Our company runs field trials of navigation and driver-assistance equipment for universities and suppliers. We need a four-wheeled outdoor research rover that carries instruments, or two people, over tarmac, paths and grass. Its computer must control all movement, including diagonal travel with the body's heading held. Cameras must look ahead and behind.

We build and repair our own field equipment. Two technicians must be able to exchange a damaged wheel assembly on site and push a dead rover clear. It works in rain and mud from -5 to 35 °C, travels on our trailers and uses our 48 V chargers. Anyone nearby must be able to stop it, by hand or by radio.

Our workshop welds, machines, cuts, folds and assembles. Regular suppliers offer castings, mouldings, printing, electronics, rubber goods, coatings and standard drive parts.

| Need | Target or limit |
|---|---|
| Production | 10 a year |
| Payload | 150 kg |
| Flat bench | at least 0.4 m², at most 750 mm high |
| Length, width, height | 2,250, 1,400, 1,200 mm |
| Equipped mass | aim 350 kg; trailer limit 500 kg |
| Speed, loaded, level grass | at least 4 m/s |
| Short climb, loaded | 20% |
| Turning radius at the centreline | at most 2.5 m |
| Steering, stationary on tarmac | lock to lock within 2 s |
| Step under one wheel | 40 mm |
| Ground clearance, standing | at least 90 mm |
| Running time | 2 h on grass, averaging 1.5 m/s |
| Emergency stop, level and dry | within 5 m from full speed; then hold on the 20% slope |
| Parts and labour | €35,000 each |

**Design reasoning**

**1. Loads that set the machine**

The pieces add up to an estimated 404 kg. With 150 kg of payload the weight is 554 × 9.81 = 5.4 kN.

- Grass, taken at 10% rolling resistance, needs 540 N. On a 460 mm tyre that is 540 × 0.23 / 4 = 31 N m a wheel.
- A 20% climb with 5% rolling resistance needs 1.33 kN, or 76 N m a wheel.
- The bench lies over the front half, so the loaded front axle carries about 3.4 kN.

**2. Turning without tearing up the grass**

Skid steering needs no linkage. On tarmac, though, turning on the spot asks for about 0.8 × 5.4 kN / 4 × 0.77 × 0.23 m = 190 N m a wheel, where 0.77 is the share of the tyre's grip that acts along the wheel, and it can't travel diagonally. Both axles therefore steer. They turn opposed for a tight circle, or together for diagonal travel.

Four separate steering drives would give each wheel its ideal angle, but they double the motors, screws and amplifiers. The cost aim decides for one jack an axle. At 46 mm of stroke the wheels turn 19.3° and 17.7°. With a 1,300 mm wheelbase the radius is 650 / tan 18.5° = 1.94 m. Rolling without scrub would ask for about 24° and 15°, so the tyres scrub at full lock.

**3. Two equal ends and a low middle**

One long frame has fewer joints, but needs a large fixture and can't be exchanged in halves. I use two like axle modules bolted to a short centre frame, so ten rovers give a run of twenty modules. Welded S355 tube and laser-cut plate need no patterns or moulds.

Eight M10 bolts join each module. They stand 16 mm from the rail walls, to keep bending of the 8 mm end plate small. The estimated moment is 0.31 kN m an inner rail. A 40 × 60 × 2 tube with its round corners has a section modulus of about 6,100 mm³, which gives about 50 MPa at rest. Local bending at the end plate roughly doubles that, an estimate still to be tested. Bumps add to it, so the strength and fatigue of the welds there must be worked out before release.

**4. A motor at every wheel**

A central motor would keep weight off the wheels, but needs differentials and jointed shafts through the battery space. Each upright instead carries a 1 kW, 3,000 rpm motor and a 15:1 planetary gearbox.

- Speed: 3,000 / 15 = 200 rpm, or 4.8 m/s.
- Torque: 45 N m rated and 110 N m peak, against 31 and 76 needed. The gearbox is rated at 120 N m.
- Bearing: one sealed double-row 40 × 80 mm bearing carries the wheel, so the gearbox shaft only turns the hub.
- Brake: 8 N m × 15 = 120 N m a wheel without power. A latching lever releases it for pushing.

**5. Suspension that leaves room for the drives**

Double wishbones give each wheel 50 mm each way. A swinging beam axle is simpler, but the steering would have to swing with it. The strut acts on the upper wishbone at a 216 mm lever against 325 mm at the ball, so it carries 1.5 times the sprung wheel load. That is about 2.1 kN in front with payload, inside its 2.5 kN range.

The upper ball joint carries the weight and is pressed into a solid head. The lower one carries none, so its threaded shank can set the camber. Acetal bushes run on stainless sleeves, and shims take up the welded frame's error.

**6. The steering jack**

Turning a stationary front pair needs about 0.8 × 3.4 kN × 0.086 m = 230 N m, where 86 mm combines the tyre's width with its 75 mm offset from the kingpin. The jack gives 2.5 kN × 0.148 m = 370 N m straight ahead, and about 340 N m at full lock.

A 250 W motor drives a 16 × 5 ball screw through 20 and 80 teeth. Speed is 3,000 / 4 × 5 / 60 = 62 mm/s. The screw can run back, so a 1.5 N m brake holds 2π × 1.5 × 4 / 0.005 = 7.5 kN. The motor's axis lies 50 mm above the screw's, because a motor in line with the screw would foul the tie rod's bellows. A hardened 22 mm rod in two bronze bushes takes the side load of the tie rods. The yoke joins rod and ball nut, so neither can turn.

**7. Batteries under the bench**

Lithium batteries would weigh perhaps 55 kg and meet the mass aim. The cost aim decides for eight sealed lead batteries, 136 kg in all, in two 48 V strings. They hold 48 × 110 = 5.3 kWh. Driving takes about 540 N × 1.5 m/s / 0.65 = 1.25 kW, and the electronics 0.25 kW, so two hours use 3.0 kWh.

Four batteries stand on the deck and four in a tray above. The bench is 6 mm aluminium, held by ten screws to the rack, two shelf posts and the front tower.

A stop from 4.8 m/s in 3 m is 3.8 m/s², or 290 N on a 75 kg rider, and a bare bench gives no hold. Three hand rails therefore stand on it, one at each end and one in the middle, with 395 mm between them for each rider. If one rail held a whole rider, its two 30 × 6 mm legs would bend to about 145 × 106 / 180 = 85 MPa. Two screws hold each rail in nuts pressed into the bench, so the rails come off for instruments.

**8. Power, signals and stopping**

Each string has a 150 A fuse. A 300 A isolator and contactor follow, then a 150 A fuse for each module. Amplifiers and axle board sit in a box at each end, where the 4 mm aluminium back spreads their heat. Each drive cable has its own keyed plug, so a corner comes off with its leads. Cables hang in loops for steering and bump.

Four stop buttons, the key switch and a radio contact form one loop. Opening it drops the contactor and all six brakes. The computer stays live. Two of the buttons are on the rear console, which is out of reach from the front, so the other two stand on the front nose box, one at each end, 640 mm up.

The forward camera stands on the same box, ahead of the bench. On the mast, people or a tall load on the bench would block it. The rear camera stays on the mast.

Bought parts include the wheels, struts, joints, bearings, ball screws, motors, gearboxes, brakes, batteries, electrical units and sensors.

**Making**

- Frame: sawn tube and laser-cut plate, welded and powder coated. Pivot holes are drilled in line after welding.
- Wishbones: sawn and notched tube, turned eyes, and sawn or milled outer ends. Eyes and seats are finished after welding.
- Uprights, yokes and jack housings: milled aluminium, because ten rovers don't repay casting patterns.
- Hubs, sleeves, bushes, hub caps and encoder caps: turned. Jack gears are hobbed and their teeth hardened.
- Boxes, trays, covers and hand rails: laser-cut and folded, with walls wide enough for the press tools.
- Mast head: nylon powder printing, since its stepped hollow shape would otherwise need a mould.

**Assembly and service**

1. Weld and coat the frames.
2. Build each upright with hub, gearbox, motor, brake and encoder, then add its wishbones.
3. Build the jack with its tie rods and bolt it into the module.
4. Slide each corner in, lower it on to the tie rod's taper, shim the pivots and fit the strut.
5. Fit the supply and nose boxes, the front one with its camera and stop buttons, then bolt both modules to the centre frame.
6. Add deck, switch box, lower batteries, rack and upper batteries.
7. Add computer, console, mast, bench and hand rails, with the wheels last.
8. Set strut air, toe and camber. Test brakes and stop loop with the wheels raised.

**Check against the brief**

- Production: suited to 10 a year; no piece needs its own mould.
- Payload: 150 kg is the design load; to be proved by a load test. Riders hold the hand rails when the brakes stop them from 4.8 m/s in 3 m; whether these keep them seated is to be tested, and if not, the bench needs a backrest. Riders must face the console, with their feet on the open deck, clear of the wheels.
- Bench: met, 0.47 m² at 680 mm with the hand rails off, against 0.4 m² and 750 mm.
- Size: met, 2,004 × 1,210 × 1,075 mm against 2,250 × 1,400 × 1,200 mm. Width at full lock is about 1,350 mm.
- Mass: the 350 kg aim is missed by about 54 kg; the 500 kg limit is met by estimate. Lithium would give 404 − 136 + 55 = 323 kg: will the buyer pay for it, once it is priced, weighed and checked with the 48 V chargers and for charging in frost?
- Speed: met by calculation, 4.8 m/s against 4 m/s.
- Climb: torque suffices; motor and amplifier heating to be tested.
- Turning: met, 1.94 m against 2.5 m. At full speed that asks for 4.8² / 1.94 = 12 m/s² sideways, which can throw riders off or tip the rover, and the jack reaches full lock in 46 / 62 = 0.7 s. The computer must therefore slow the rover before it steers, and keep to 2 m/s² sideways: √(2 × 1.94) = 2.0 m/s at full lock, and a radius of 4.8² / 2 = 11.5 m at full speed. Each axle board must refuse anything beyond that, from its own wheel and steering encoders, as if the other axle were turned opposed. At 2 m/s² the rover would tip only with its centre of mass 545 × 9.81 / 2 = 2,700 mm up. This software isn't in the model yet; it must be written, then the limit tested.
- Diagonal travel under computer control: the axles allow about 18.5° either way; the buyer must say whether that is enough. The program that holds the heading is still to be written.
- Steering time: met by calculation, 92 / 62 = 1.5 s against 2 s.
- Step: the wheel travel suffices, 50 mm each way; climbing it with payload is to be tested.
- Clearance: 101 mm standing on round tyres; to be measured with payload, which flattens them. If they lose more than 11 mm, the 90 mm is missed and the bulkheads' lower edges must be raised, and beyond 16 mm the lower wishbones too. About 50 mm remains at full bump.
- Running time: to be tested, because lead batteries give less than their nominal charge at this rate, and less again in frost. Their discharge curves must first show 3.0 kWh at -5 °C.
- Stopping: brake torque alone gives about 3 m; to be tested, since lightly loaded rear wheels may slide. Holding force is 2.1 kN against 1.1 kN on the slope.
- Rain, mud, temperature, exchange of a wheel assembly and pushing by hand: to be tested. Sealing ratings for the motors, brakes, computer, screen and cameras must be specified first.
- Trailers and chargers: the mass suits the trailers, but lashing points aren't in the model yet. The charging socket has a 40 A fuse; the buyer must give the chargers' current, plug and battery type.
- Cost: not costed; parts and labour must be priced against the €35,000 before release. Lead batteries, one jack an axle, common modules and mould-free processes serve it.

Open weak spots are the heavy wheel assemblies, to be weighed for two people to lift; the front strut air that must be reset for payload, where the buyer must say whether the crews can do that on site; and the low forward camera, whose lens mud will reach and the crew must wipe until a washer is added.

**Before anyone rides**

The load test, the full stop and the speed limit in turns come first, with 150 kg of dead load on the bench. The model that follows has the lead batteries; lithium ones await the buyer's answer.

design.py (build123d, millimetres) builds the pieces and their assembly, and ends with product, the parts list, where each made piece names the folder of its shop programs. Its other words: bodies: what moves as one, the first standing still; joins: how the copies of a body hold; joints: a tree, each at 0 in the pose drawn; stops: copies that meet at the end of a range; loops: pins that close a linkage; couples: gears, screws, belts and cables; rolls: how it runs on the floor; springs: their two ends; cables: drawn only; order: each copy with the way it comes from, and how far; show: about six seconds of the product at work; along: threaded on before the wire is fixed; carries: the load of its use; yearly: how many are made in a year; spec: the ratings, loads, sizes and flows of such a product; drives: what moves each axis; tools: tool points with their payload; tolerances: datums, sizes and fits that matter, by piece. Part 1 of 5:

FILE: design.py
"""Four-wheel-drive, double-steered outdoor research rover.

Two like axle modules are bolted to a low centre frame. The front, with the red plate, lies at -x.
In a module, u runs from the axle toward the end of the vehicle; in a corner, v runs out from the middle.
"""

import math
from collections import defaultdict
from functools import cache

from build123d import *


# ---------------------------------------------------------------- sizes

WHEELBASE, TRACK = 1300, 1090
TYRE_D, TYRE_W, GROOVES = 460, 120, 22
RIM_SEAT_D, RIM_LIP_D, RIM_W, RIM_T = 305, 322, 104, 5  # bead seat of a 12 inch tyre
AXLE_Z = TYRE_D / 2
PITCH = {3: 0.5, 4: 0.7, 5: 0.8, 6: 1, 8: 1.25, 10: 1.5, 12: 1.75, 14: 2, 16: 2}
CLEAR = {3: 3.4, 4: 4.5, 5: 5.5, 6: 6.6, 8: 9, 10: 11, 12: 12.5, 16: 17}
WALL, PLATE, THICK, SKIN = 2, 4, 6, 2  # steel tube, plate, heavy plate, covers
FIT, COVER_PLAY = 0.1, 0.3  # between pieces that are welded into one another, and each side of a cover that slides on
FINE, RELIEF_W, RELIEF = 1.5, 3, 1.2  # pitch of the large threads, and width and depth of their reliefs
EDGE_BREAK = 0.3  # on cut edges that a hand meets: plates are routed, small pieces tumbled, large folded ones brushed by hand
UNDERCUT, GRINDING_STOCK = (2, 0.4), 0.1  # where a grinding wheel runs out, and what it takes off

# Centre frame and deck
DECK_L, DECK_W, DECK_T, DECK_Z = 756, 1160, 3, 210
RAIL_W, RAIL_H, RAIL_Y = 40, 60, 90
RAIL_TOP = DECK_Z - DECK_T
RAIL_Z = RAIL_TOP - RAIL_H / 2
FRAME_L, END_T = 760, 8  # over the end plates, which carry the modules' bending moment into the inner rails
DECK_RAIL_L = FRAME_L - 2 * END_T
SIDE_RAIL_Y = (DECK_W - RAIL_W) / 2
CROSS_X, CROSS_L = 140, SIDE_RAIL_Y - RAIL_Y - RAIL_W
TAB_L, TAB_W = 26, 36
FLANGE_W, FLANGE_T, FLANGE_BOLT_GAP = 290, 10, 16  # the bolts stand as near to the rails as a socket allows
FLANGE_BOLTS = [(s * RAIL_Y + k * (RAIL_W / 2 + FLANGE_BOLT_GAP), z) for s in (-1, 1) for k in (-1, 1) for z in (-15, 15)]
WAY_D, FLANGE_WAY_D, VENT_D = 32, 40, 6  # cable ways, and vents of welded tubes
BRIDGE_H = 48

# Module frame
FLANGE_U = FRAME_L / 2 - WHEELBASE / 2
BUMPER_U, BUMPER_W, BUMPER_H = 346, 224, 74
LOWER_RAIL_L = BUMPER_U - FLANGE_U - FLANGE_T
UPPER_RAIL_U, NOSE_U, UPPER_TOP = -150, 235, 410
POST_L = UPPER_TOP - RAIL_W - RAIL_TOP
TOP_Z = UPPER_TOP + PLATE
TOP_U, TOP_W, TOP_EAR_U, TOP_EAR_W, TOP_LIP = -250, 270, 22, 400, 52
LEG, TOWER_Z, CAP_W, CAP_SCREW_Y = 30, 668, 260, 45
MAST_BOLTS = [(y, z) for z in (655, 630) for y in (-42, 42)]

# Suspension
LOWER_Z, UPPER_Z, KINGPIN_V = 122, 350, 470
PIVOT_U, PIVOT_V, PIVOT_GAP, EAR_R = 112, 145, 48, 21
PIVOT_HOLES = [(s * PIVOT_V, z) for s in (-1, 1) for z in (LOWER_Z, UPPER_Z)]
BULKHEAD_U = [s * PIVOT_U + k * (PIVOT_GAP + PLATE) / 2 for s in (-1, 1) for k in (-1, 1)]
TOOLING_HOLES, TOOLING_D = [(s * 82, 250) for s in (-1, 1)], 6  # hold a bulkhead while its edges are broken
COMB_H, COMB_Y, TUBE_PLAY = 16, 32, 0.7  # the combs that space the bulkheads, and what a notch allows for its tube
ARM_D, EYE_D, EYE_L, BUSH_D, SLEEVE_D, SLEEVE_BORE = 22, 32, 38, 24, 16, 10.2
BLOCK, BLOCK_L, BLOCK_V, ARM_FOOT_U = 30, 80, 400, 27
ARM_L = math.hypot(PIVOT_U - ARM_FOOT_U, BLOCK_V - PIVOT_V)
ARM_ANGLE = math.degrees(math.atan2(PIVOT_U - ARM_FOOT_U, BLOCK_V - PIVOT_V))
BUSH_L, BUSH_FLANGE, SHIM_T = 16, (30, 2.8), 2
SLEEVE_L = PIVOT_GAP - 2 * SHIM_T
SWING = 9  # degrees each way: 50 at the wheel
STRUT_TOP, STRUT_FOOT, STRUT_EYE_W = (160, 640), (415, 386), LEG - 0.3
STRUT_L, STRUT_D, STRUT_ROD_D, STRUT_BODY_L, STRUT_EYE_D = math.dist(STRUT_TOP, STRUT_FOOT), 50, 22, 288, 28
BALL_D, BALL_NECK, BALL_STUD, BALL_SHANK = 24, 28, 24, 68
LOAD_BALL_D, LOAD_SEAT_D, LOAD_FLANGE, HEAD_R = 28, 36, (42, 2.5), 24  # the upper ball joint, and the wishbone round it
CIRCLIP = (34, 41, 1.75)  # DIN 471 for 36: its groove, its outside and its thickness

# Upright, hub and wheel drive, from the inner face of the upright
UPRIGHT_V, UPRIGHT_W, UPRIGHT_H, UPRIGHT_CROWN = 450, 116, 160, 76
UPRIGHT_T, BOSS_D, UPRIGHT_L, LIP_D, LIP_T = 42, 96, 82, 72, 3
HUB_BEARING = (40, 80, 30.2)  # 3208-2RS
HUB_NUT = (40, 58, 12)  # GUK 40
HUB_SEAT_D, UPRIGHT_SEAT_D = HUB_BEARING[0] + 0.01, HUB_BEARING[1] - 0.04  # k5 and P7
SHOULDER_V = UPRIGHT_V + UPRIGHT_L - LIP_T
HUB_FLANGE_D, HUB_FLANGE_T, HUB_FACE, HUB_SPIGOT_D, HUB_END = 136, 10, TRACK / 2 - SHOULDER_V, 59.8, 34
HUB_SEAT_L, HUB_THREAD_END, HUB_TAIL, HUB_RECESS = 27, 46, 62, (40, 4)
O_RING, O_RING_GROOVE, O_RING_AT = (56, 2), (56.5, 2.7), 27
STUD_PCD, RIM_BORE, RIM_PAD = 110, 72, (26, 9)  # quad wheel, 4 x 110; its bore passes over the hub cap
STUD_L, STUD_PITCH, STUD_HEAD, STUD_HOLE, STUD_SINK = 32, 1.25, (16, 3.5), 10.5, (17, 2)  # press-in wheel stud M10 x 1.25
NUT_SEAT_D, WHEEL_NUT_H = 18, 22  # 60 degree cone seat
HUB_CAP_D, HUB_CAP_L, HUB_CAP_GRIP, HUB_CAP_CROWN = 70, 40, 11, 8
HUB_CAP_GROOVE = (66, 13, 16)  # for the fingers: its diameter, from and to
SHAFT_D, KEY_W, KEYWAY_TO = 25, 8, 15.8  # DIN 6885 key 8 x 7
SPIGOT_D, SPIGOT_L, GEARBOX_L, GEARBOX_FLANGE_T, GEARBOX_PCD, RATIO = 80, 4, 75, 10, 130, 15
SPACER_L = UPRIGHT_L - LIP_T - HUB_BEARING[2] - SPIGOT_L - 0.1
MOTOR_D, MOTOR_L = 114, 140
MOTOR_PCD, MOTOR_SHAFT_D = 100, 14
BRAKE_D, BRAKE_L, BRAKE_PCD = 96, 34, 82
LEVER_W, LEVER_T, LEVER_REACH, LEVER_BACK, RELEASE = 10, 3, 30, 5, 30  # a brake's release lever, and the angle that it turns
ENCODER_D, ENCODER_L, ENCODER_SCREW_R = 38, 18, 23
DRIVE_CAP_D, DRIVE_CAP_L, DRIVE_CAP_FLANGE, DRIVE_CAP_WALL, DRIVE_CAP_HOLE = 66, 26, 3, 3, (8, 13)

# Steering
STEER_ARM, STEER_ARM_T, ARM_DOWEL = (148, 20), 12, (8, 24)
ARM_SCREWS, ARM_DOWELS = [(x, -9) for x in (-29, 29)], [(x, 11) for x in (-28, 28)]  # from the kingpin
END_NECK, END_TAPER, END_STUD = 22, (18, 16.8), 22  # the tie rod end: from its ball to the arm, its 1:10 taper, its M16 thread
JACK_U, JACK_Z, STROKE = -170, AXLE_Z + UPRIGHT_H / 2 - END_NECK, 48
LOCK = STROKE - 2  # where the encoder's limits end the stroke
MODULE, PINION_TEETH, GEAR_TEETH, BACKLASH, LEAD = 1, 20, 80, 0.08, 5
CENTRES = MODULE * (PINION_TEETH + GEAR_TEETH) / 2

# Steering jack: z runs along the push rod from the middle of the vehicle, x toward the deck, and y up
SCREW_X = 54
ROD_AXIS, SCREW_AXIS, MOTOR_AXIS = (0, 0), (SCREW_X, 0), (SCREW_X, CENTRES)
JACK_HALF, JACK_FLOOR, COVER_AT, CASE_AT, JACK_BASE = 110, 14, 51, 70, JACK_Z - RAIL_TOP - THICK
JACK_INSIDE = JACK_HALF - JACK_FLOOR
TUBE_X, TUBE_HALF_H, TUBE_LEGS, TUBE_LEG_W = (-25, 85), 31, (21, 77), 16
CASE_END, CASE_LOW, CASE_TOP = 101, -49, 89
GEAR_ROOM_D, PINION_ROOM_D, ROD_ROOM_D = 86, 62, 24
ROD_SCREWS, TUBE_SCREWS = [(-17, s * 23) for s in (-1, 1)], [(78, s * 24) for s in (-1, 1)]
CASE_SCREWS = [(93, -41), (94, 30), (9, 52), (18, -38)]
JACK_DOWELS, DOWEL, LONG_DOWEL, DOWEL_HOLE = [(0, s * 25) for s in (-1, 1)], (5, 16), (5, 35), 9
DOWEL_SLOT = 6  # along the line of the two dowels
JACK_FEET, NIPPLE_AT = [(x, w) for x in TUBE_LEGS for w in (-58, 38)], -22
JACK_PLATE = (78, 200)
JACK_BEARING, JACK_NUT, PINION_BEARING = (12, 32, 15.9), (12, 21, 7.6), (10, 26, 8)  # 3201-2RS, GUK 12, 6000
JACK_BEARING_AT, JACK_LIP_D, PINION_LIP_D = CASE_AT - JACK_BEARING[2], 27, 21
JACK_SEAT_D, PINION_SEAT_D = JACK_BEARING[1] - 0.02, PINION_BEARING[1] - 0.02  # N7
RETAINER, RETAINER_PCD = (58, 4), 44
GEAR_W, GEAR_HUB, GEAR_KEY, GEAR_KEYWAY_TO = 10, (18, 7), (4, 10), 7.8  # DIN 6885 key 4 x 4
GEAR_AT = CASE_AT + GEAR_HUB[1]
BALL_NUT_D, BALL_NUT_L, BALL_NUT_FLANGE, BALL_NUT_PCD = 28, 32, (48, 10), 38  # 1605 flange nut
YOKE_AT, YOKE_R, YOKE_PLAY, CROSS_PIN = -31, (17, 25), 1.5, (6, 32)
PINION_HUB, PINION_W, PINION_BORE, PINION_SCREW_AT = (17, 18), 12, (10, 18), 9
PINION_AT = GEAR_AT + PINION_W + PINION_HUB[1]
SCREW_D, SCREW_TIP = 16, JACK_INSIDE - 1
JACK_BUSH_D, JACK_NECK = 28, (38, 10)  # a bush, and its flange, which is the bellows' neck
BREATHER_W, BREATHER_TO = 4, 12  # the air groove along a bush's bore: its width, and its floor from the axis
ROD_D, ROD_PLAY, ROD_END, ROD_FLATS = 22, 0.08, JACK_HALF + JACK_NECK[1] + STROKE, (19, 10)
AXIAL_BALL_D, AXIAL_D, AXIAL_L, AXIAL_FLATS, AXIAL_THREAD = 20, 30, 26, 27, (14, 16)  # M14 x 1.5, as on a car's rack
INNER_BALL_V = ROD_END + AXIAL_L
TIE_SPAN = math.hypot(JACK_U + STEER_ARM[0], KINGPIN_V - STEER_ARM[1] - INNER_BALL_V)
TIE_D, TIE_WALL, TIE_L, TIE_THREAD = 22, 4, 175, 30
JACK_MOTOR_D, JACK_MOTOR_L, JACK_MOTOR_SPIGOT, JACK_MOTOR_PCD, JACK_SHAFT_L = 77, 125, 32, 48, 20
JACK_BRAKE_L, JACK_BRAKE_PCD, JACK_BRAKE_SINK = 28, 66, 5
ABSOLUTE_D, ABSOLUTE_L, ABSOLUTE_SCREW_R = 58, 36, 33

# Boxes of a module
NOSE_W, NOSE_H, NOSE_DEPTH, NOSE_R, NOSE_Z = 586, 144, 85, 14, 485
BACK_U = NOSE_U - NOSE_DEPTH
GASKET_T, GASKET_GAP, STRIP_W = 3, 2, 10  # foam, free and squeezed
BACK_HALF_H = NOSE_H / 2 - SKIN - GASKET_GAP
BACK_SIDE, HOOD_SCREW_AT, HOOD_SCREW_Z = 65, 52, (-55, 55)
BACK_SCREW_Y, BACK_SCREW_Z = (-185, -60, 60, 185), 436
LIP_TAPS = [(y, BACK_SCREW_Z - UPPER_TOP) for y in BACK_SCREW_Y]
POWER_D, POWER_PLUG_L, SIGNAL_D, SIGNAL_PLUG_L = 25, 48, 16, 42  # the sockets' threads, and how far their plugs stand out
POWER_SOCKETS = {"motor": (257, -47), "feed": (257, -13)}  # on each side of the back
SIGNAL_SOCKETS = {"brake": (268, 19), "encoder": (268, 47), "steering": (244, 19), "data": (244, 47)}
NOSE_DRAINS, DRAIN_D = [(s * 265, 72) for s in (-1, 1)], 5
NOSE_CAMERA = 46  # on the front nose box, from its back
STATION, STATION_PITCH, STATION_AT = (68, 68, 52), 40, (250, 42)  # the housed stop buttons there: size, screws, and place across and from the back
RANGER_D, RANGER_RING_D, RANGER_UP = 50, 70, 9
AMPLIFIER, AMPLIFIER_Y, SERVO, SERVO_Y, INSIDE_UP = (130, 96, 45), 165, (80, 96, 30), -50, 13
BOARD, BOARD_T, BOARD_HOLES, BOARD_Y, BOARD_LIFT = (96, 104), 1.6, (86, 94), 46, 12
PLUGS = {"left encoder": (-26, -42), "left brake": (-9, -42), "right brake": (9, -42), "right encoder": (26, -42), "left amplifier": (-41, -20),
         "steering amplifier": (-41, 4), "right amplifier": (41, -20), "steering brake": (-41, 24), "steering encoder": (-24, 42), "ranger": (-4, 42),
         "bus": (20, 42)}
SUPPLY_U, SUPPLY_L, SUPPLY_W, SUPPLY_H, SUPPLY_FOOT = 83, 106, 300, 136, 24
SUPPLY_SCREWS = [(u, y * (SUPPLY_W / 2 + 14)) for u in (-33, 33) for y in (-1, 1)]
SUPPLY_WAY, SMALL_WAY_D = (-18, 100), 25
HATCH, HATCH_LID, HATCH_Y, HATCH_SEAL = (72, 82), (100, 106), 93, (2, 0.3)  # over the fuses; its gasket, and how far that is squeezed
HATCH_SCREWS = [(u, y) for u in (-44, 44) for y in (-30, 30)]
UNIT_U, UNIT_Y, UNIT_PITCH = 74, 90, 90  # converter and terminal block
STAY_FOOT, STAY_W, STAY_TAB = (250, 190), 12, 22
STAY_HOLE = (STAY_FOOT[1] - RAIL_Z, STAY_FOOT[0] - FLANGE_U - FLANGE_T)
STAY_HEAD = (BACK_U + HOOD_SCREW_AT, NOSE_Z + HOOD_SCREW_Z[0])
NOSE_REST, NOSE_REST_L, NOSE_REST_Z = (40, 3), 72, 355

# Battery rack, shelf and red plate
BATTERY = (228, 170, 195)
LEDGE, TERMINAL, TERMINAL_H = (28, 26), (101, 38), 10  # both posts stand on a ledge at one end, below the top of the case
RACK, RACK_X, RACK_Y, RACK_CORNER_Y = 20, (-364, -112), 250, 450
RACK_POSTS = [(x, s * RACK_Y) for x in RACK_X for s in (-1, 1)] + [(RACK_X[1], s * RACK_CORNER_Y) for s in (-1, 1)]
SEAT_T, SEAT_Z = 6, TOWER_Z + THICK
RACK_POST_L, BEARER_L, RACK_RAIL_L = SEAT_Z - DECK_Z - 2 * THICK, RACK_X[1] - RACK_X[0] - RACK, RACK_CORNER_Y - RACK_Y - RACK
LOWER_X, LOWER_Y = sum(RACK_X) / 2, (193, 373)
TRAY_X, TRAY_Z, TRAY_L, TRAY_W, TRAY_H = -250, 440, 928, 202, 50
UPPER_Y = [k * 229 for k in (-1.5, -0.5, 0.5, 1.5)]
BAND_Z, BAND_H, BAND_T, BAND_SCREW_Z = 345, 40, 3, (-11, 11)
CLAMP_PITCH, CLAMP_W, CLAMP_ROD = 182, 24, 220
CLIP, CLIP_Y, CLIP_UP = (9, 13, 2), 40, 30  # the P-clips of the upper leads: bore, reach from the screw, thickness; their place
CLAMP_Y = sum(LOWER_Y) / 2
DECK_SCREWS = [(x * -RACK_X[0], y * 520) for x in (-1, 1) for y in (-1, 1)] + [(-RACK_X[0], y * RACK_Y) for y in (-1, 1)]
SEAT_OUTLINE = [(-700, 270), (-270, 465), (-100, 465)]
HAND_RAIL, HAND_RAIL_AT = (140, 100, 30), [(-211, y) for y in (-425, 0, 425)]  # between its legs, under its grip, and its width
HAND_RAIL_FOOT, HAND_RAIL_SCREW = 35, 24  # from the inside of a leg
SHELF_Z, SHELF_OUTLINE = 460, [(-605, 275), (-470, 380), (-382, 380)]
SHELF_POST, SHELF_POST_D, SHELF_SPACER_D = (-590, 250), 20, 16
COMPUTER, COMPUTER_X, MOUNT_H = (213, 448, 166), -472, 20
MOUNTS = [(COMPUTER_X + x, y) for x in (-46, 78) for y in (-246, 246)]

# Switch box, between the lower batteries; its places count from the middle of its panel
PANEL_X, PANEL, PANEL_T, PANEL_SCREWS = -212, (264, 200), 8, [(-51, -55), (-51, 55), (-100, 0), (100, 0)]
PANEL_WAY, PANEL_WAY_D, PANEL_SINK_D = (-25, 0), 50, 13.2
WAY_CORES = {(k, s): (7 * k, -7 * s) for k in (-1, 1) for s in (-1, 1)}  # the feeds in the seal of the way, by pole and by module
WAY_LEADS = {"auxiliary": (0, 17), "coil": (0, -17)}
SWITCHGEAR = {"Fuse block": ((-96, 48), 40, (60, 56, 36)), "Negative bar": ((-96, -48), 40, (60, 56, 24)), "Feed fuses": ((-14, -62), 26, (44, 56, 36)),
              "Contactor": ((46, -62), 44, (64, 56, 20)), "Precharge relay": ((20, 48), 36, (56, 30, 36)), "Precharge resistor": ((20, 82), 40, (70, 22, 16)),
              "Isolator": ((98, 50), 40, (64, 64, 62)), "Charging socket": ((106, -50), 28, (48, 48, 56))}  # place, screw pitch, size
SWITCH_H, SWITCH_ROOF, SWITCH_FOOT, SWITCH_SCREW_Y = 118, 70, 24, 45
GLAND_D, GLAND_X, GLAND_Y = 16, -104, (32, 64)  # for the leads of the upper and the lower batteries
KNOB_D, KNOB_Z, KNOB_WAY_D = 34, 32, 40  # the isolator's knob and the charging socket's capped mouth

# Console, mast and tail
CONSOLE_U, CONSOLE_L, CONSOLE_W, CONSOLE_H = -170, 160, 220, 222
CONSOLE_FEET = [(u, y) for u in (-50, 50) for y in (-123, 123)]
CONSOLE_LIP, CONSOLE_SCREW_Y, CONSOLE_SCREW_Z, CONSOLE_WAY = 36, 80, 22, (48, 0)
CONSOLE_UNITS, CONSOLE_PITCH = {"Safety relay": (-20, -45), "Stop receiver": (-20, 45)}, 40
BUTTON_D, STOP_BUTTONS, SIDE_BUTTONS = 22, [(-60, -88), (-60, 88)], [(-42, 150), (-42, 114)]  # 22 mm panel holes
GAUGE, GAUGE_AT = (16, 80), (38, 165)
SCREEN, SCREEN_TILT, SCREEN_KNEE, SCREEN_SCREWS, VESA = (172, 200, 35), 52, -10, [(-55, -40), (-55, 40)], 75
SCREEN_UP = SCREEN[0] / 2 + 6
MAST_U, MAST, MAST_WALL, MAST_T, MAST_Z, MAST_TOP = 120, 60, 3, 5, 612, 830
MAST_PLATE, MAST_PLATE_W = (-165, 55), 76
HEAD_STEPS, HEAD_W, HEAD_BACK, HEAD_WALL = [(-105, 70), (-50, 136), (-12, 196)], 58, 50, 3
HEAD_FEET, HEAD_SCREWS, INSERT_L = [(-95, -19), (-95, 19), (41, -19), (41, 19)], (0, 26), 8
BAR, BAR_W, BAR_T = (-140, 125), 50, 10
BAR_CAMERA, BAR_ANTENNA, MAST_GYRO, SENSOR_PITCH = 108, -42, -131, 18
RADIO, RADIO_U, RADIO_SCREWS, RADIO_FEET = (226, 296, 30), 195, [(y, z) for y in (-70, 70) for z in (80, 230)], [(-22, -70), (-22, 70)]
RADIO_Z, RADIO_STAY_W, GUSSET_Y = NOSE_Z + NOSE_H / 2, 30, 17
TAIL_U, TAIL_W, TAIL_WIDE, TAIL_H, TAIL_SLOPE = 240, 920, 1000, 126, 80
TAIL_PLATE_W, TAIL_PLATE_H = 690, 26
TAIL_L, TAIL_ARM_L = BUMPER_U - TAIL_U, BUMPER_U - NOSE_U - 2 * SKIN
TAIL_SCREWS = [(u, y) for u in (-24, 24) for y in (-300, 300)]

# Standard parts
CAP_HEAD = {3: 5.5, 4: 7, 5: 8.5, 6: 10, 8: 13}
BUTTON_HEAD = {4: (7.6, 2.2), 5: (9.5, 2.75), 6: (10.5, 3.3)}
SUNK = {5: (11.2, 3.1), 6: (13.44, 3.72)}
FLATS = {6: 10, 10: 16, 16: 24}
LOCK_NUT = {6: (5.2, 7), 10: (8.4, 11.4), 16: (14.8, 19.6)}
CLINCH, STANDOFF_D = {4: (5.4, 7.9, 2), 5: (6.4, 8.7, 2), 6: (8.7, 11, 4)}, {3: 4.2, 5: 7.1}
RIVET_NUT = (6, 9.5, 4)  # M4: its hole, its length, and the plain part that is upset
UNIT_TAP = 11  # depth of the tapped holes in bought units

X, Y, Z = Vector(1, 0, 0), Vector(0, 1, 0), Vector(0, 0, 1)
BASE = (Align.CENTER, Align.CENTER, Align.MIN)


# ---------------------------------------------------------------- sketches and features

def circle_of(diameter, count=4, start=45):
    """Points on a pitch circle."""
    turns = [math.radians(start + 360 * k / count) for k in range(count)]
    return [(diameter / 2 * math.cos(t), diameter / 2 * math.sin(t)) for t in turns]


def about(centre, points):
    """The points, moved to a centre."""
    return [(centre[0] + x, centre[1] + y) for x, y in points]


def pair(pitch, at=(0, 0)):
    """Two points along x, about a middle."""
    return [(at[0] + s * pitch / 2, at[1]) for s in (-1, 1)]


def outline(points, radius=0):
    """A polygon with round corners; a point's third number is a radius of its own."""
    area = sum(a[0] * b[1] - b[0] * a[1] for a, b in zip(points, points[1:] + points[:1]))
    with BuildSketch(mode=Mode.PRIVATE) as sketch:
        Polygon(*[p[:2] for p in (points if area > 0 else points[::-1])], align=None)
        for p in points:
            if r := p[2] if len(p) > 2 else radius:
                fillet(sketch.vertices().sort_by_distance((p[0], p[1], 0))[0], r)
    return sketch.sketch


def about_y(half):
    """A whole outline from its half at +x."""
    return half + [(-p[0], *p[1:]) for p in reversed(half)]


def about_x(half):
    """A whole outline from its half at +y."""
    return half + [(p[0], -p[1], *p[2:]) for p in reversed(half)]


def folded(line, thickness, radius):
    """The section of a bent sheet whose metal lies to the left of the line."""
    points = [Vector(p) for p in line]
    ways = [(b - a).normalized() for a, b in zip(points, points[1:])]
    near, far = [], []
    for p, before, after in zip(points, ways[:1] + ways, ways + ways[-1:]):
        turn = before.cross(after).Z
        q = p + Z.cross(before + after) * (thickness / (1 + before.dot(after)))
        radii = (0, 0) if abs(turn) < 1e-6 else (radius + thickness, radius) if turn > 0 else (radius, radius + thickness)
        near.append((p.X, p.Y, radii[0]))
        far.append((q.X, q.Y, radii[1]))
    return outline(near + far[::-1])


def half_section(points):
    """The half section (radius, z[, corner radius]) of a round piece."""
    return Plane.XZ * outline(points)


def box_tube(width, height, wall=WALL):
    with BuildSketch(mode=Mode.PRIVATE) as sketch:
        RectangleRounded(width, height, 2 * wall)
        RectangleRounded(width - 2 * wall, height - 2 * wall, wall, mode=Mode.SUBTRACT)
    return sketch.sketch


def spur_teeth(teeth):
    """Involute teeth of 20 degrees, one of them on +x."""
    pitch = MODULE * teeth / 2
    base, tip, root = pitch * math.cos(math.radians(20)), pitch + MODULE, pitch - 1.25 * MODULE
    involute = lambda r: math.tan(math.acos(min(base / r, 1))) - math.acos(min(base / r, 1))
    half = lambda r: (math.pi * MODULE / 2 - BACKLASH) / (2 * pitch) + involute(pitch) - involute(r)
    at = lambda r, turn: (r * math.cos(turn), r * math.sin(turn))
    low, step = max(base, root), 2 * math.pi / teeth
    with BuildLine(mode=Mode.PRIVATE) as tooth:
        for side in (-1, 1):
            ThreePointArc(*[at(r, side * half(r)) for r in (low, (low + tip) / 2, tip)])
            if low > root:
                Line(*[at(r, side * half(low)) for r in (root, low)])
        Line(at(tip, -half(tip)), at(tip, half(tip)))
        Line(at(root, half(low)), at(root, step - half(low)))
    return Face(Wire([edge.rotate(Axis.Z, 360 * k / teeth) for k in range(teeth) for edge in tooth.edges()]))


def face_at(point, normal, across=None):
    """A work plane; without across, its x is the piece's x, or its y where the plane faces along x."""
    return Plane(point, across or (Y if abs(Vector(normal).X) > 0.9 else X), normal)


def holes(points, diameter, depth=None, on=Plane.XY):
    """Holes into a work plane: through, or so deep."""
    with Locations(on), Locations(*points):
        Hole(diameter / 2, depth)


def tapped(points, size, depth, on=Plane.XY):
    """Blind tapped holes, drilled two pitches deeper than the thread."""
    holes(points, size, depth, on)
    holes(points, size - PITCH[size], depth + 2 * PITCH[size], on)


def break_edges(part, thickness, size):
    """Chamfers the cut edges along both faces of a folded sheet; with size 0 they stay as the laser leaves them."""
    def square(edge):
        a, b = (face.normal_at(edge @ 0.5) for face in part.faces() if any(edge.is_same(e) for e in face.edges()))
        return abs(a.dot(b)) < 0.9

    if size:
        chamfer([edge for edge in part.edges() if square(edge) and (edge.geom_type != GeomType.LINE or round(edge.length, 2) > thickness)], size)


def round_bar(diameter, start, end, mode=Mode.ADD):
    """A cylinder on the z axis."""
    with Locations((0, 0, (start + end) / 2)):
        Cylinder(diameter / 2, abs(end - start), mode=mode)


def block(size, at=(0, 0, 0), radius=0, mode=Mode.ADD):
    """A block that stands on a point, its upright edges rounded."""
    with BuildSketch(Plane(at), mode=Mode.PRIVATE) as sketch:
        RectangleRounded(size[0], size[1], radius) if radius else Rectangle(size[0], size[1])
    extrude(sketch.sketch, size[2], mode=mode)


def top(z):
    return Plane.XY.offset(z)


def under(z):
    """The work plane that looks down, at that height; its y is the piece's -y."""
    return face_at((0, 0, z), -Z)


def flipped(points):
    return [(x, -y) for x, y in points]


# ---------------------------------------------------------------- centre frame

@cache
def make_deck_rail():
    with BuildPart() as part:
        extrude(box_tube(RAIL_W, RAIL_H), DECK_RAIL_L)
    return part.part


@cache
def make_cross_tube():
    with BuildPart() as part:
        extrude(box_tube(RAIL_W, RAIL_W), CROSS_L)
        holes([(0, 0)], VENT_D, 2 * WALL, face_at((0, -RAIL_W / 2, CROSS_L / 2), -Y))
    return part.part


def rail_vents():
    return pair(2 * RAIL_Y) + pair(2 * SIDE_RAIL_Y)


@cache
def make_end_plate():
    """The vents of the rails are as wide as it is thick, so that the laser can cut them."""
    with BuildPart() as part:
        extrude(outline(about_y([(DECK_W / 2, -RAIL_H / 2), (DECK_W / 2, RAIL_H / 2)]), 3), END_T)
        holes(FLANGE_BOLTS, CLEAR[10])
        holes([(0, 0)], WAY_D)
        holes(rail_vents(), END_T)
    return part.part


@cache
def make_cable_bridge():
    """Carries the cables under the deck, between the inner rails."""
    with BuildPart() as part:
        block((2 * RAIL_Y - RAIL_W, BRIDGE_H, PLATE), radius=2)
        holes([(0, 0)], WAY_D)
    return part.part


@cache
def make_deck_tab():
    """Its hole is the origin; the edge at -x is welded on."""
    back = DECK_RAIL_L / 2 + RACK_X[0]
    with BuildPart() as part:
        extrude(outline(about_x([(-back, TAB_W / 2, 0), (TAB_L - back, TAB_W / 2, 6)])), THICK)
        holes([(0, 0)], CLEAR[6])
    return part.part


def switch_feet(end):
    """The screws of the switch box's wall (-1) and of its hood (1)."""
    return [(end * (PANEL[0] / 2 + 18), s * SWITCH_SCREW_Y) for s in (-1, 1)]


@cache
def make_deck():
    """The lower batteries' clamp rods tilt out through its two slots."""
    with BuildPart() as part:
        block((DECK_L, DECK_W, DECK_T), radius=6)
        holes(DECK_SCREWS + RACK_POSTS, CLEAR[6])
        with BuildSketch(), Locations(*[(LOWER_X, s * CLAMP_Y) for s in (-1, 1)]):
            SlotOverall(12, CLEAR[6])
        extrude(amount=DECK_T, mode=Mode.SUBTRACT)
        holes(about((PANEL_X, 0), PANEL_SCREWS), CLEAR[6])
        holes(about((PANEL_X, 0), switch_feet(-1) + switch_feet(1)), CLINCH[5][0])
        holes(about((PANEL_X, 0), [PANEL_WAY]), PANEL_WAY_D + 6)
    return part.part


# ---------------------------------------------------------------- module frame

@cache
def make_lower_rail():
    with BuildPart() as part:
        extrude(box_tube(RAIL_W, RAIL_H), LOWER_RAIL_L)
        holes([STAY_HOLE], RIVET_NUT[0], on=Plane.YZ)
    return part.part


@cache
def make_upper_rail():
    with BuildPart() as part:
        extrude(box_tube(RAIL_W, RAIL_W), NOSE_U - UPPER_RAIL_U)
    return part.part


def nose_post_faces():
    """The two faces that take the nose rest's rivet nuts."""
    return [face_at(way * (RAIL_W / 2) + Z * (NOSE_REST_Z - RAIL_TOP), way) for way in (X, Y)]


@cache
def make_nose_post():
    with BuildPart() as part:
        extrude(box_tube(RAIL_W, RAIL_W), POST_L)
        for side in nose_post_faces():
            holes([(0, 0)], RIVET_NUT[0], 2 * WALL, side)
    return part.part


@cache
def make_module_flange():
    with BuildPart() as part:
        block((FLANGE_W, RAIL_H, FLANGE_T), radius=4)
        holes(FLANGE_BOLTS, 10)
        holes([(0, 0)], FLANGE_WAY_D)
    return part.part


@cache
def make_bumper():
    with BuildPart() as part:
        block((BUMPER_W + 2 * THICK, BUMPER_H, THICK), radius=5)
    return part.part


@cache
def make_bulkhead():
    """Carries four wishbone pivots; the rails and the combs lie in its notches, and the middle one clears a grommet. x across, y is the height."""
    inner, outer = RAIL_Y - RAIL_W / 2 - FIT, RAIL_Y + RAIL_W / 2
    low, high, ear = RAIL_TOP - RAIL_H - TUBE_PLAY, UPPER_TOP - RAIL_W - FIT, PIVOT_V + EAR_R
    with BuildPart() as part:
        extrude(outline(about_y([
            (ear, LOWER_Z - EAR_R, EAR_R - 1), (ear, low, EAR_R), (inner, low), (inner, RAIL_TOP + FIT), (outer, RAIL_TOP + FIT, 2),
            (outer, UPPER_Z - 60, 20), (ear, UPPER_Z - 14, 18), (ear, high, EAR_R - 1), (inner, high), (inner, UPPER_TOP)])), PLATE)
        block((108, 236, PLATE), (0, 258, 0), 20, Mode.SUBTRACT)
        block((WAY_D + 8, 8, PLATE), (0, UPPER_TOP, 0), 2, Mode.SUBTRACT)
        for at in ((0, LOWER_Z - EAR_R), (COMB_Y, UPPER_TOP)):
            block((PLATE + 2 * FIT, COMB_H, PLATE), (*at, 0), mode=Mode.SUBTRACT)
        holes(PIVOT_HOLES, SLEEVE_BORE)
        holes(TOOLING_HOLES, TOOLING_D)
    return part.part


@cache
def make_bulkhead_comb():
    """Cross-lapped with the four bulkheads, it spaces them for welding. Its back is y = 0."""
    with BuildPart() as part:
        block((2 * BULKHEAD_U[-1] + 5 * PLATE, COMB_H, PLATE), (0, COMB_H / 2, -PLATE / 2), 2)
        for u in BULKHEAD_U:
            block((PLATE + 2 * FIT, COMB_H, PLATE), (u, COMB_H, -PLATE / 2), mode=Mode.SUBTRACT)
    return part.part


@cache
def make_jack_plate():
    """The origin lies under the push rod."""
    with BuildPart() as part:
        block((*JACK_PLATE, THICK), (-sum(TUBE_LEGS) / 2, 0, 0), 6)
        holes([(-x, w) for x, w in JACK_FEET], CLEAR[8])
        block((26, 120, THICK), (-sum(TUBE_LEGS) / 2, 0, 0), 10, Mode.SUBTRACT)
    return part.part


def top_plate_taps():
    """M4 holes in the top plate, for the console or the shelf, the supply cover and the two units under it."""
    return ([(CONSOLE_U + u, y) for u, y in CONSOLE_FEET] + [(SUPPLY_U + u, y) for u, y in SUPPLY_SCREWS]
            + [(UNIT_U, s * UNIT_Y + k * UNIT_PITCH / 2) for s in (-1, 1) for k in (-1, 1)])


@cache
def make_top_plate():
    """Its turned-up lip carries the nose box."""
    with BuildPart() as part:
        extrude(Plane.XZ * folded([(TOP_U, 0), (BACK_U, 0), (BACK_U, TOP_LIP)], PLATE, PLATE), TOP_EAR_W / 2, both=True)
        extrude(outline(about_x([(TOP_U, TOP_W / 2, 8), (TOP_EAR_U, TOP_W / 2, 8), (TOP_EAR_U, TOP_EAR_W / 2, 8), (BACK_U + 1, TOP_EAR_W / 2)])),
                TOP_LIP, mode=Mode.INTERSECT)
        holes(top_plate_taps(), 4)
        holes(LIP_TAPS, 4, PLATE, Plane.YZ.offset(BACK_U))
        holes([(CONSOLE_U + CONSOLE_WAY[0], 0), (UNIT_U - 10, 0)], WAY_D)
        holes([(0, s * RAIL_Y) for s in (-1, 1)], VENT_D)
        block((84, 110, PLATE), (-190, 0, 0), 12, Mode.SUBTRACT)
        block((84, 110, PLATE), (-36, 0, 0), 12, Mode.SUBTRACT)
    return part.part


@cache
def make_tower_leg():
    with BuildPart() as part:
        extrude(box_tube(LEG, LEG), TOWER_Z - TOP_Z)
    return part.part


@cache
def make_tower_cheek():
    """The struts' upper eyes lie between two of these. x across the vehicle, y is the height."""
    v, z = STRUT_TOP
    with BuildPart() as part:
        extrude(outline(about_y([(40, z - 22, 25), (RAIL_Y - 22, z - 65, 4), (RAIL_Y + 22, z - 65, 4), (v - 32, z - 18, 15),
                                 (v + 18, z - 18, 16), (v + 18, z + 18, 16), (CAP_W / 2, TOWER_Z)])), PLATE)
        holes([(s * v, z) for s in (-1, 1)], 10.3)
        holes(MAST_BOLTS, CLEAR[6])
    return part.part


@cache
def make_tower_cap():
    with BuildPart() as part:
        block((LEG + 2 * PLATE, CAP_W, THICK), radius=3)
        holes([(0, s * CAP_SCREW_Y) for s in (-1, 1)], 6)
    return part.part


@cache
def make_tail_arm():
    with BuildPart() as part:
        extrude(box_tube(RAIL_W, RAIL_W), TAIL_ARM_L)
    return part.part


@cache
def make_tail_bumper(edge=EDGE_BREAK):
    """The origin is the middle of the top face."""
    with BuildPart() as part:
        extrude(Plane.XZ * folded([(TAIL_L / 2, -TAIL_H), (TAIL_L / 2, 0), (-TAIL_L / 2, 0)], SKIN, SKIN), TAIL_WIDE / 2, both=True)
        extrude(Plane.YZ * outline(about_y([(TAIL_WIDE / 2, -TAIL_H, 8), (TAIL_WIDE / 2, -TAIL_SLOPE, 20), (TAIL_W / 2, -12), (TAIL_W / 2, 1)])),
                TAIL_L, both=True, mode=Mode.INTERSECT)
        break_edges(part, SKIN, edge)
        holes(TAIL_SCREWS, CLEAR[5])
    return part.part


@cache
def make_tail_plate(edge=EDGE_BREAK):
    """The origin is the middle of the top face."""
    half, lip = TAIL_L / 2, 1 - TAIL_PLATE_H
    with BuildPart() as part:
        extrude(Plane.XZ * folded([(half, lip), (half, 0), (-half, 0), (-half, lip)], SKIN, SKIN), TAIL_PLATE_W / 2, both=True)
        break_edges(part, SKIN, edge)
        holes(TAIL_SCREWS, STANDOFF_D[5])
    return part.part


# ---------------------------------------------------------------- suspension

def leg_vent():
    return face_at((ARM_D / 2, 0, ARM_L / 2), X)


@cache
def make_wishbone_leg():
    """Mitred at the origin for the block, notched at the far end for the eye."""
    slant = Plane.XY.rotated((0, ARM_ANGLE, 0))
    with BuildPart() as part:
        round_bar(ARM_D, -ARM_D, ARM_L)
        round_bar(ARM_D - 2 * WALL, -ARM_D, ARM_L, Mode.SUBTRACT)
        split(bisect_by=slant)
        holes([(0, 0)], EYE_D, on=face_at((0, 0, ARM_L), slant.x_dir))
        holes([(0, 0)], VENT_D, ARM_D / 2, leg_vent())
    return part.part


@cache
def make_pivot_eye():
    r, half = EYE_D / 2, EYE_L / 2
    with BuildPart() as part:
        revolve(half_section(about_x([(BUSH_D / 2, half - 0.5), (BUSH_D / 2 + 0.5, half), (r - 0.5, half), (r, half - 0.5)])))
    return part.part


@cache
def make_pivot_bush():
    """Two to an eye, 0.09 tight in it. The flange, below z = 0, takes the thrust of driving and braking."""
    r, bore, rim, t = BUSH_D / 2 + 0.045, SLEEVE_D / 2, BUSH_FLANGE[0] / 2, BUSH_FLANGE[1]
    with BuildPart() as part:
        revolve(half_section([(bore + 0.5, -t), (rim, -t), (rim, 0), (r, 0), (r, BUSH_L - 0.5), (r - 0.5, BUSH_L), (bore + 0.5, BUSH_L), (bore, BUSH_L - 0.5),
                              (bore, 0.5 - t)]))
    return part.part


@cache
def make_pivot_sleeve():
    """Its play allows for the bush closing as that is pressed in."""
    r, half = SLEEVE_D / 2 - 0.1, SLEEVE_L / 2
    with BuildPart() as part:
        revolve(half_section(about_x([(SLEEVE_BORE / 2, half), (r - 0.5, half), (r, half - 0.5)])))
    return part.part


@cache
def make_pivot_shim():
    """Slid in by its tab on each side of a sleeve, once the corner is in place. Cut from 1 to 3 thick, and picked to fill the gap as welded."""
    with BuildPart() as part:
        with BuildSketch():
            Circle(BUSH_FLANGE[0] / 2)
            with Locations((BUSH_FLANGE[0] / 2, 0)):
                RectangleRounded(20, 12, 3)
        extrude(amount=SHIM_T)
        holes([(0, 0)], SLEEVE_BORE + 0.2)
    return part.part


@cache
def make_wishbone_block():
    """Takes the M16 shank of the lower ball joint, which carries no weight and sets the camber."""
    with BuildPart() as part:
        Box(BLOCK_L, BLOCK, BLOCK, align=BASE)
        holes([(0, 0)], 16)
    return part.part


def wishbone_head_outline():
    back = BLOCK_V - KINGPIN_V
    return outline(about_y([(BLOCK_L / 2, back, 2), (BLOCK_L / 2, back + 10, 6), (HEAD_R, back + 34, 20), (HEAD_R, HEAD_R, HEAD_R - 1)]))


@cache
def make_wishbone_head():
    """Carries the corner's weight from the strut out to the upper ball joint, which is pressed into it. The ball is the origin."""
    with BuildPart() as part:
        extrude(wishbone_head_outline(), BLOCK / 2, both=True)
        revolve(half_section([(0, -BLOCK / 2), (LOAD_SEAT_D / 2 + 0.5, -BLOCK / 2), (LOAD_SEAT_D / 2, 0.5 - BLOCK / 2), (LOAD_SEAT_D / 2, BLOCK / 2), (0, BLOCK / 2)]),
                mode=Mode.SUBTRACT)
    return part.part


@cache
def make_strut_lug():
    rise = STRUT_FOOT[1] - UPPER_Z - BLOCK / 2
    with BuildPart() as part:
        with BuildSketch():
            Circle(BLOCK / 2 - 1)
            Rectangle(BLOCK - 2, rise, align=(Align.CENTER, Align.MAX))
        extrude(amount=PLATE)
        holes([(0, 0)], 10.3)
    return part.part


def upright_outline():
    half = UPRIGHT_W / 2
    return outline(about_y([(UPRIGHT_CROWN / 2, -UPRIGHT_H / 2), (half, -half), (half, half), (UPRIGHT_CROWN / 2, UPRIGHT_H / 2)]), 6)


UPRIGHT_TAPS, ARM_DOWEL_HOLE = {8: 18, 16: BALL_STUD + 3}, ARM_DOWEL[1] - STEER_ARM_T + 1  # depths


def upright_end(side):
    """The top or the bottom of the upright, at the kingpin; the top's y runs out along the axle."""
    return face_at((0, side * UPRIGHT_H / 2, KINGPIN_V - UPRIGHT_V), Y * side, -X)


@cache
def make_upright():
    """z runs out along the axle from the inner face, y is up."""
    bore, seat, deep = HUB_BEARING[1] / 2, UPRIGHT_SEAT_D / 2, UPRIGHT_L - LIP_T
    with BuildPart() as part:
        extrude(upright_outline(), UPRIGHT_T)
        round_bar(BOSS_D, UPRIGHT_T, UPRIGHT_L)
        revolve(half_section([(0, 0), (bore + 1, 0), (bore, 1), (bore, deep - HUB_BEARING[2]), (seat, deep - HUB_BEARING[2]), (seat, deep),
                              (LIP_D / 2, deep), (LIP_D / 2, UPRIGHT_L), (0, UPRIGHT_L)]), mode=Mode.SUBTRACT)
        tapped(circle_of(GEARBOX_PCD), 8, UPRIGHT_TAPS[8], under(0))
        for side in (-1, 1):
            tapped([(0, 0)], 16, UPRIGHT_TAPS[16], upright_end(side))
        tapped(ARM_SCREWS, 8, UPRIGHT_TAPS[8], upright_end(1))
        holes(ARM_DOWELS, ARM_DOWEL[0], ARM_DOWEL_HOLE, upright_end(1))
    return part.part


@cache
def make_bearing_spacer():
    r, bore = HUB_BEARING[1] / 2 - 0.05, LIP_D / 2
    with BuildPart() as part:
        revolve(half_section([(bore, 0), (r - 0.5, 0), (r, 0.5), (r, SPACER_L - 0.5), (r - 0.5, SPACER_L), (bore, SPACER_L)]))
    return part.part


@cache
def make_hub():
    """z = 0 is the bearing's shoulder. The M40 x 1.5 thread takes a self-locking nut, the step centres the rim, and the groove holds the hub cap's O-ring."""
    seat, relief, tail, bore = HUB_BEARING[0] / 2, HUB_BEARING[0] / 2 - RELIEF, HUB_BEARING[0] / 2 - 1.5, SHAFT_D / 2
    rim, back, spigot, recess = HUB_FLANGE_D / 2, HUB_FACE - HUB_FLANGE_T, HUB_SPIGOT_D / 2, HUB_RECESS[0] / 2
    neck, groove, pilot, step = seat - UNDERCUT[1], O_RING_GROOVE[0] / 2, RIM_BORE / 2 - 0.05, HUB_FACE + RIM_T
    with BuildPart() as part:
        revolve(half_section([
            (bore + 1, -HUB_TAIL), (tail - 0.5, -HUB_TAIL), (tail, 0.5 - HUB_TAIL), (tail, -HUB_THREAD_END), (seat, 1.5 - HUB_THREAD_END),
            (seat, -HUB_SEAT_L - RELIEF_W), (relief, -HUB_SEAT_L - RELIEF_W), (relief, -HUB_SEAT_L), (HUB_SEAT_D / 2, -HUB_SEAT_L),
            (HUB_SEAT_D / 2, -UNDERCUT[0]), (neck, -UNDERCUT[0]), (neck, 0), (seat + 5, 0), (seat + 5, back, 2), (rim - 1, back), (rim, back + 1),
            (rim, HUB_FACE - 1), (rim - 1, HUB_FACE), (pilot, HUB_FACE, 0.4), (pilot, step - 1), (pilot - 1, step), (spigot, step, 0.4),
            (spigot, O_RING_AT), (groove, O_RING_AT),
            (groove, O_RING_AT + O_RING_GROOVE[1]), (spigot, O_RING_AT + O_RING_GROOVE[1]), (spigot, HUB_END - 1), (spigot - 1, HUB_END),
            (recess, HUB_END), (recess, HUB_RECESS[1], 0.4), (bore, HUB_RECESS[1]), (bore, 1 - HUB_TAIL)]))
        block((KEYWAY_TO, KEY_W, HUB_TAIL + HUB_RECESS[1]), (KEYWAY_TO / 2, 0, -HUB_TAIL), mode=Mode.SUBTRACT)
        holes(circle_of(STUD_PCD), STUD_HOLE)
        holes(circle_of(STUD_PCD), *STUD_SINK, under(back))
    return part.part


@cache
def make_hub_cap():
    """A slide fit on the hub, where the O-ring alone holds it."""
    r, bore, (root, start, end) = HUB_CAP_D / 2, HUB_SPIGOT_D / 2 + 0.1, HUB_CAP_GROOVE
    with BuildPart() as part:
        revolve(half_section([
            (bore + 1, 0), (r, 0), (r, start), (root / 2, start), (root / 2, end), (r, end), (r, HUB_CAP_GRIP + 8), (r - 7, HUB_CAP_L, 10), (0, HUB_CAP_L),
            (0, HUB_CAP_L - HUB_CAP_CROWN), (bore - 8, HUB_CAP_L - HUB_CAP_CROWN, 0.4), (bore - 8, HUB_CAP_GRIP, 0.4), (bore - 7, HUB_CAP_GRIP),
            (bore, HUB_CAP_GRIP, 0.4), (bore, 2)]))
    return part.part


@cache
def make_encoder_cap():
    r, rim, wall = DRIVE_CAP_D / 2, BRAKE_D / 2, DRIVE_CAP_WALL
    with BuildPart() as part:
        revolve(half_section([(r - wall, 0), (rim, 0), (rim, DRIVE_CAP_FLANGE), (r, DRIVE_CAP_FLANGE, 1), (r, DRIVE_CAP_L, 4), (0, DRIVE_CAP_L),
                              (0, DRIVE_CAP_L - wall), (r - wall, DRIVE_CAP_L - wall, 1)]))
        holes(circle_of(BRAKE_PCD, 3, 180), CLEAR[5])
        holes([(0, DRIVE_CAP_HOLE[1])], DRIVE_CAP_HOLE[0], 2 * wall, Plane.YZ.offset(r))
    return part.part


# ---------------------------------------------------------------- steering

@cache
def make_steering_arm():
    """The kingpin is the origin, and z = 0 is the middle of the thickness. The tie rod end's taper enters from below."""
    reach, inset = STEER_ARM
    with BuildPart() as part:
        extrude(top(-STEER_ARM_T / 2) * outline([(42, -22, 14), (42, 22, 14), (-42, 22, 30), (-reach - 19, 18 - inset, 14),
                                                 (-reach - 19, -18 - inset, 14), (-42, -22, 30)]), STEER_ARM_T)
        holes([(0, 0)], CLEAR[16])
        holes(ARM_SCREWS, CLEAR[8])
        holes(ARM_DOWELS, ARM_DOWEL[0])
        with Locations((-reach, -inset)):
            Cone(END_TAPER[0] / 2, END_TAPER[1] / 2, STEER_ARM_T, mode=Mode.SUBTRACT)
    return part.part


@cache
def make_opposite_steering_arm():
    with BuildPart() as part:
        add(make_steering_arm())
        mirror(about=Plane.XY, mode=Mode.REPLACE)
    return part.part


@cache
def make_tie_rod():
    with BuildPart() as part:
        round_bar(TIE_D, 0, TIE_L)
        round_bar(TIE_D - 2 * TIE_WALL, 0, TIE_L, Mode.SUBTRACT)
        for end in (under(0), top(TIE_L)):
            holes([(0, 0)], 16, TIE_THREAD, end)
    return part.part


def yoke_outline(play=0):
    """Round the push rod and the ball nut; with play, the room that the yoke slides in."""
    small, large = YOKE_R[0] + play, YOKE_R[1] + play
    lean = (large - small) / SCREW_X
    on = lambda x, r, s: (x - r * lean, s * r * math.sqrt(1 - lean ** 2))
    with BuildSketch(mode=Mode.PRIVATE) as sketch:
        with BuildLine():
            ThreePointArc(on(0, small, 1), (-small, 0), on(0, small, -1))
            ThreePointArc(on(SCREW_X, large, -1), (SCREW_X + large, 0), on(SCREW_X, large, 1))
            for s in (-1, 1):
                Line(on(0, small, s), on(SCREW_X, large, s))
        make_face()
    return sketch.sketch


def jack_cap_outline():
    return outline(about_x([(TUBE_X[0], TUBE_HALF_H, 8), (TUBE_X[1], TUBE_HALF_H, 6)]))

def jack_tube_outline():
    (near, far), half, low = TUBE_LEGS, TUBE_LEG_W / 2, -TUBE_HALF_H
    return outline([(TUBE_X[0], low, 8), (near - half, low, 11), (near - half, -JACK_BASE, 2), (near + half, -JACK_BASE, 2), (near + half, low, 11),
                    (far - half, low, 11), (far - half, -JACK_BASE, 2), (TUBE_X[1], -JACK_BASE, 2), (TUBE_X[1], -low, 6), (TUBE_X[0], -low, 8)])


def jack_outline():
    """The gear case and its cover."""
    return outline([(TUBE_X[0], -TUBE_HALF_H, 8), (TUBE_X[0], TUBE_HALF_H, 8), (SCREW_X - 28, CASE_TOP, 20), (SCREW_X + 28, CASE_TOP, 20),
                    (CASE_END, CENTRES, 20), (CASE_END, CASE_LOW, 8), (10, CASE_LOW, 20)])


JACK_ROOMS = [(SCREW_AXIS, GEAR_ROOM_D), (MOTOR_AXIS, PINION_ROOM_D)]
JACK_MOTOR_SCREWS, RETAINER_SCREWS = about(MOTOR_AXIS, circle_of(JACK_MOTOR_PCD)), about(SCREW_AXIS, circle_of(RETAINER_PCD, start=0))
BALL_NUT_SCREWS = about(SCREW_AXIS, circle_of(BALL_NUT_PCD))
JACK_TAPS = {5: 13, 8: 17}  # thread depths


def nipple_face():
    return face_at((0, TUBE_HALF_H, NIPPLE_AT), Y)


def dowel_slot():
    with BuildSketch(mode=Mode.PRIVATE) as sketch, Locations(JACK_DOWELS[0]):
        SlotOverall(DOWEL_SLOT, DOWEL[0], rotation=90)
    return sketch.sketch


def dowel_seats(start, end):
    """A hole on the upper dowel centres the piece, and a slot on the lower one clocks it."""
    with Locations((*JACK_DOWELS[1], start)):
        Cylinder(DOWEL[0] / 2, end - start, align=BASE, mode=Mode.SUBTRACT)
    extrude(top(start) * dowel_slot(), end - start, Z, mode=Mode.SUBTRACT)


@cache
def make_jack_tube():
    """The yoke slides in it, it stands on two legs, and two dowels are pressed into each end."""
    with BuildPart() as part:
        extrude(top(-JACK_INSIDE) * jack_tube_outline(), JACK_INSIDE + COVER_AT, Z)
        extrude(top(-JACK_INSIDE) * yoke_outline(YOKE_PLAY), JACK_INSIDE + COVER_AT, Z, mode=Mode.SUBTRACT)
        for end in (under(-JACK_INSIDE), top(COVER_AT)):
            tapped(ROD_SCREWS + TUBE_SCREWS, 5, JACK_TAPS[5], end)
            holes(JACK_DOWELS, DOWEL[0], DOWEL_HOLE, end)
        tapped(JACK_FEET, 8, JACK_TAPS[8], Plane.XZ.offset(JACK_BASE))
        holes([(0, 0)], 6, TUBE_HALF_H, nipple_face())
    return part.part


@cache
def make_jack_cap():
    """Closes the tube's far end, with one bush of the push rod and the screw's steady bearing."""
    inside = top(-JACK_INSIDE)
    with BuildPart() as part:
        extrude(top(-JACK_HALF) * jack_cap_outline(), JACK_FLOOR, Z)
        holes([ROD_AXIS], JACK_BUSH_D)
        holes([SCREW_AXIS], PINION_SEAT_D, PINION_BEARING[2], inside)
        holes([SCREW_AXIS], PINION_LIP_D, PINION_BEARING[2] + 2, inside)
        holes(ROD_SCREWS + TUBE_SCREWS, CLEAR[5])
        dowel_seats(-JACK_INSIDE - DOWEL_HOLE, -JACK_INSIDE)
    return part.part


@cache
def make_jack_cover():
    """Lies between the tube and the gear case, with the screw's thrust bearing and the pinion's bearing."""
    face = top(CASE_AT)
    with BuildPart() as part:
        extrude(top(COVER_AT) * jack_outline(), CASE_AT - COVER_AT, Z)
        holes([ROD_AXIS], ROD_ROOM_D)
        holes([SCREW_AXIS], JACK_SEAT_D, JACK_BEARING[2], face)
        holes([SCREW_AXIS], JACK_LIP_D)
        holes([MOTOR_AXIS], PINION_SEAT_D, PINION_BEARING[2], face)
        holes([MOTOR_AXIS], PINION_LIP_D, PINION_BEARING[2] + 2, face)
        holes(ROD_SCREWS + TUBE_SCREWS, CLEAR[5])
        dowel_seats(COVER_AT, CASE_AT)
        tapped(CASE_SCREWS + RETAINER_SCREWS, 5, JACK_TAPS[5], face)
    return part.part


@cache
def make_jack_case():
    """Encloses the gears, and carries the motor and the push rod's other bush."""
    face = under(CASE_AT)
    with BuildPart() as part:
        extrude(top(CASE_AT) * jack_outline(), JACK_HALF - CASE_AT, Z)
        for centre, diameter in JACK_ROOMS:
            holes(flipped([centre]), diameter, JACK_INSIDE - CASE_AT, face)
        holes([ROD_AXIS], JACK_BUSH_D)
        holes([MOTOR_AXIS], JACK_MOTOR_SPIGOT)
        holes(JACK_MOTOR_SCREWS + ROD_SCREWS + CASE_SCREWS, CLEAR[5])
        dowel_seats(CASE_AT, CASE_AT + DOWEL_HOLE)
    return part.part


@cache
def make_bearing_retainer():
    with BuildPart() as part:
        round_bar(RETAINER[0], 0, RETAINER[1])
        holes([(0, 0)], JACK_LIP_D)
        with Locations(top(RETAINER[1])), Locations(*circle_of(RETAINER_PCD, start=0)):
            CounterSinkHole(CLEAR[5] / 2, SUNK[5][0] / 2, counter_sink_angle=90)
    return part.part


@cache
def make_jack_bush():
    """One at each end of the jack guides the push rod. Its flange holds the bellows and ends the stroke.

    The groove on +x is fitted uppermost: by it the air passes through the jack, from the bellows that folds to the one that stretches.
    """
    r, bore, rim, t = JACK_BUSH_D / 2 + 0.025, (ROD_D + ROD_PLAY) / 2, JACK_NECK[0] / 2, JACK_NECK[1]
    with BuildPart() as part:
        revolve(half_section([(bore + 0.5, -t), (rim - 1, -t), (rim, 1 - t), (rim, 0), (r, 0), (r, JACK_FLOOR - 0.5), (r - 0.5, JACK_FLOOR),
                              (bore + 0.5, JACK_FLOOR), (bore, JACK_FLOOR - 0.5), (bore, 0.5 - t)]))
        block((BREATHER_TO, BREATHER_W, t + JACK_FLOOR), (BREATHER_TO / 2, 0, -t), mode=Mode.SUBTRACT)
    return part.part


PIN_AT, ROD_TAP = YOKE_AT + BALL_NUT_L / 2, AXIAL_THREAD[1] + 3


@cache
def make_push_rod():
    """One hardened and ground bar from tie rod to tie rod. A spanner on its flats holds it while an axial joint is tightened."""
    r, (flats, length) = ROD_D / 2, ROD_FLATS
    with BuildPart() as part:
        revolve(half_section(about_x([(0, ROD_END), (r - 0.5, ROD_END), (r, ROD_END - 0.5)])))
        for end in (under(-ROD_END), top(ROD_END)):
            holes([(0, 0)], AXIAL_THREAD[0], ROD_TAP, end)
            holes([(0, 0)], AXIAL_THREAD[0] - FINE, ROD_TAP + 2 * FINE, end)
            with Locations(end), Locations(*pair(flats + ROD_D)):
                Box(ROD_D, ROD_D, 2 * length, mode=Mode.SUBTRACT)
        holes([(0, PIN_AT)], CROSS_PIN[0], on=Plane.XZ)
    return part.part
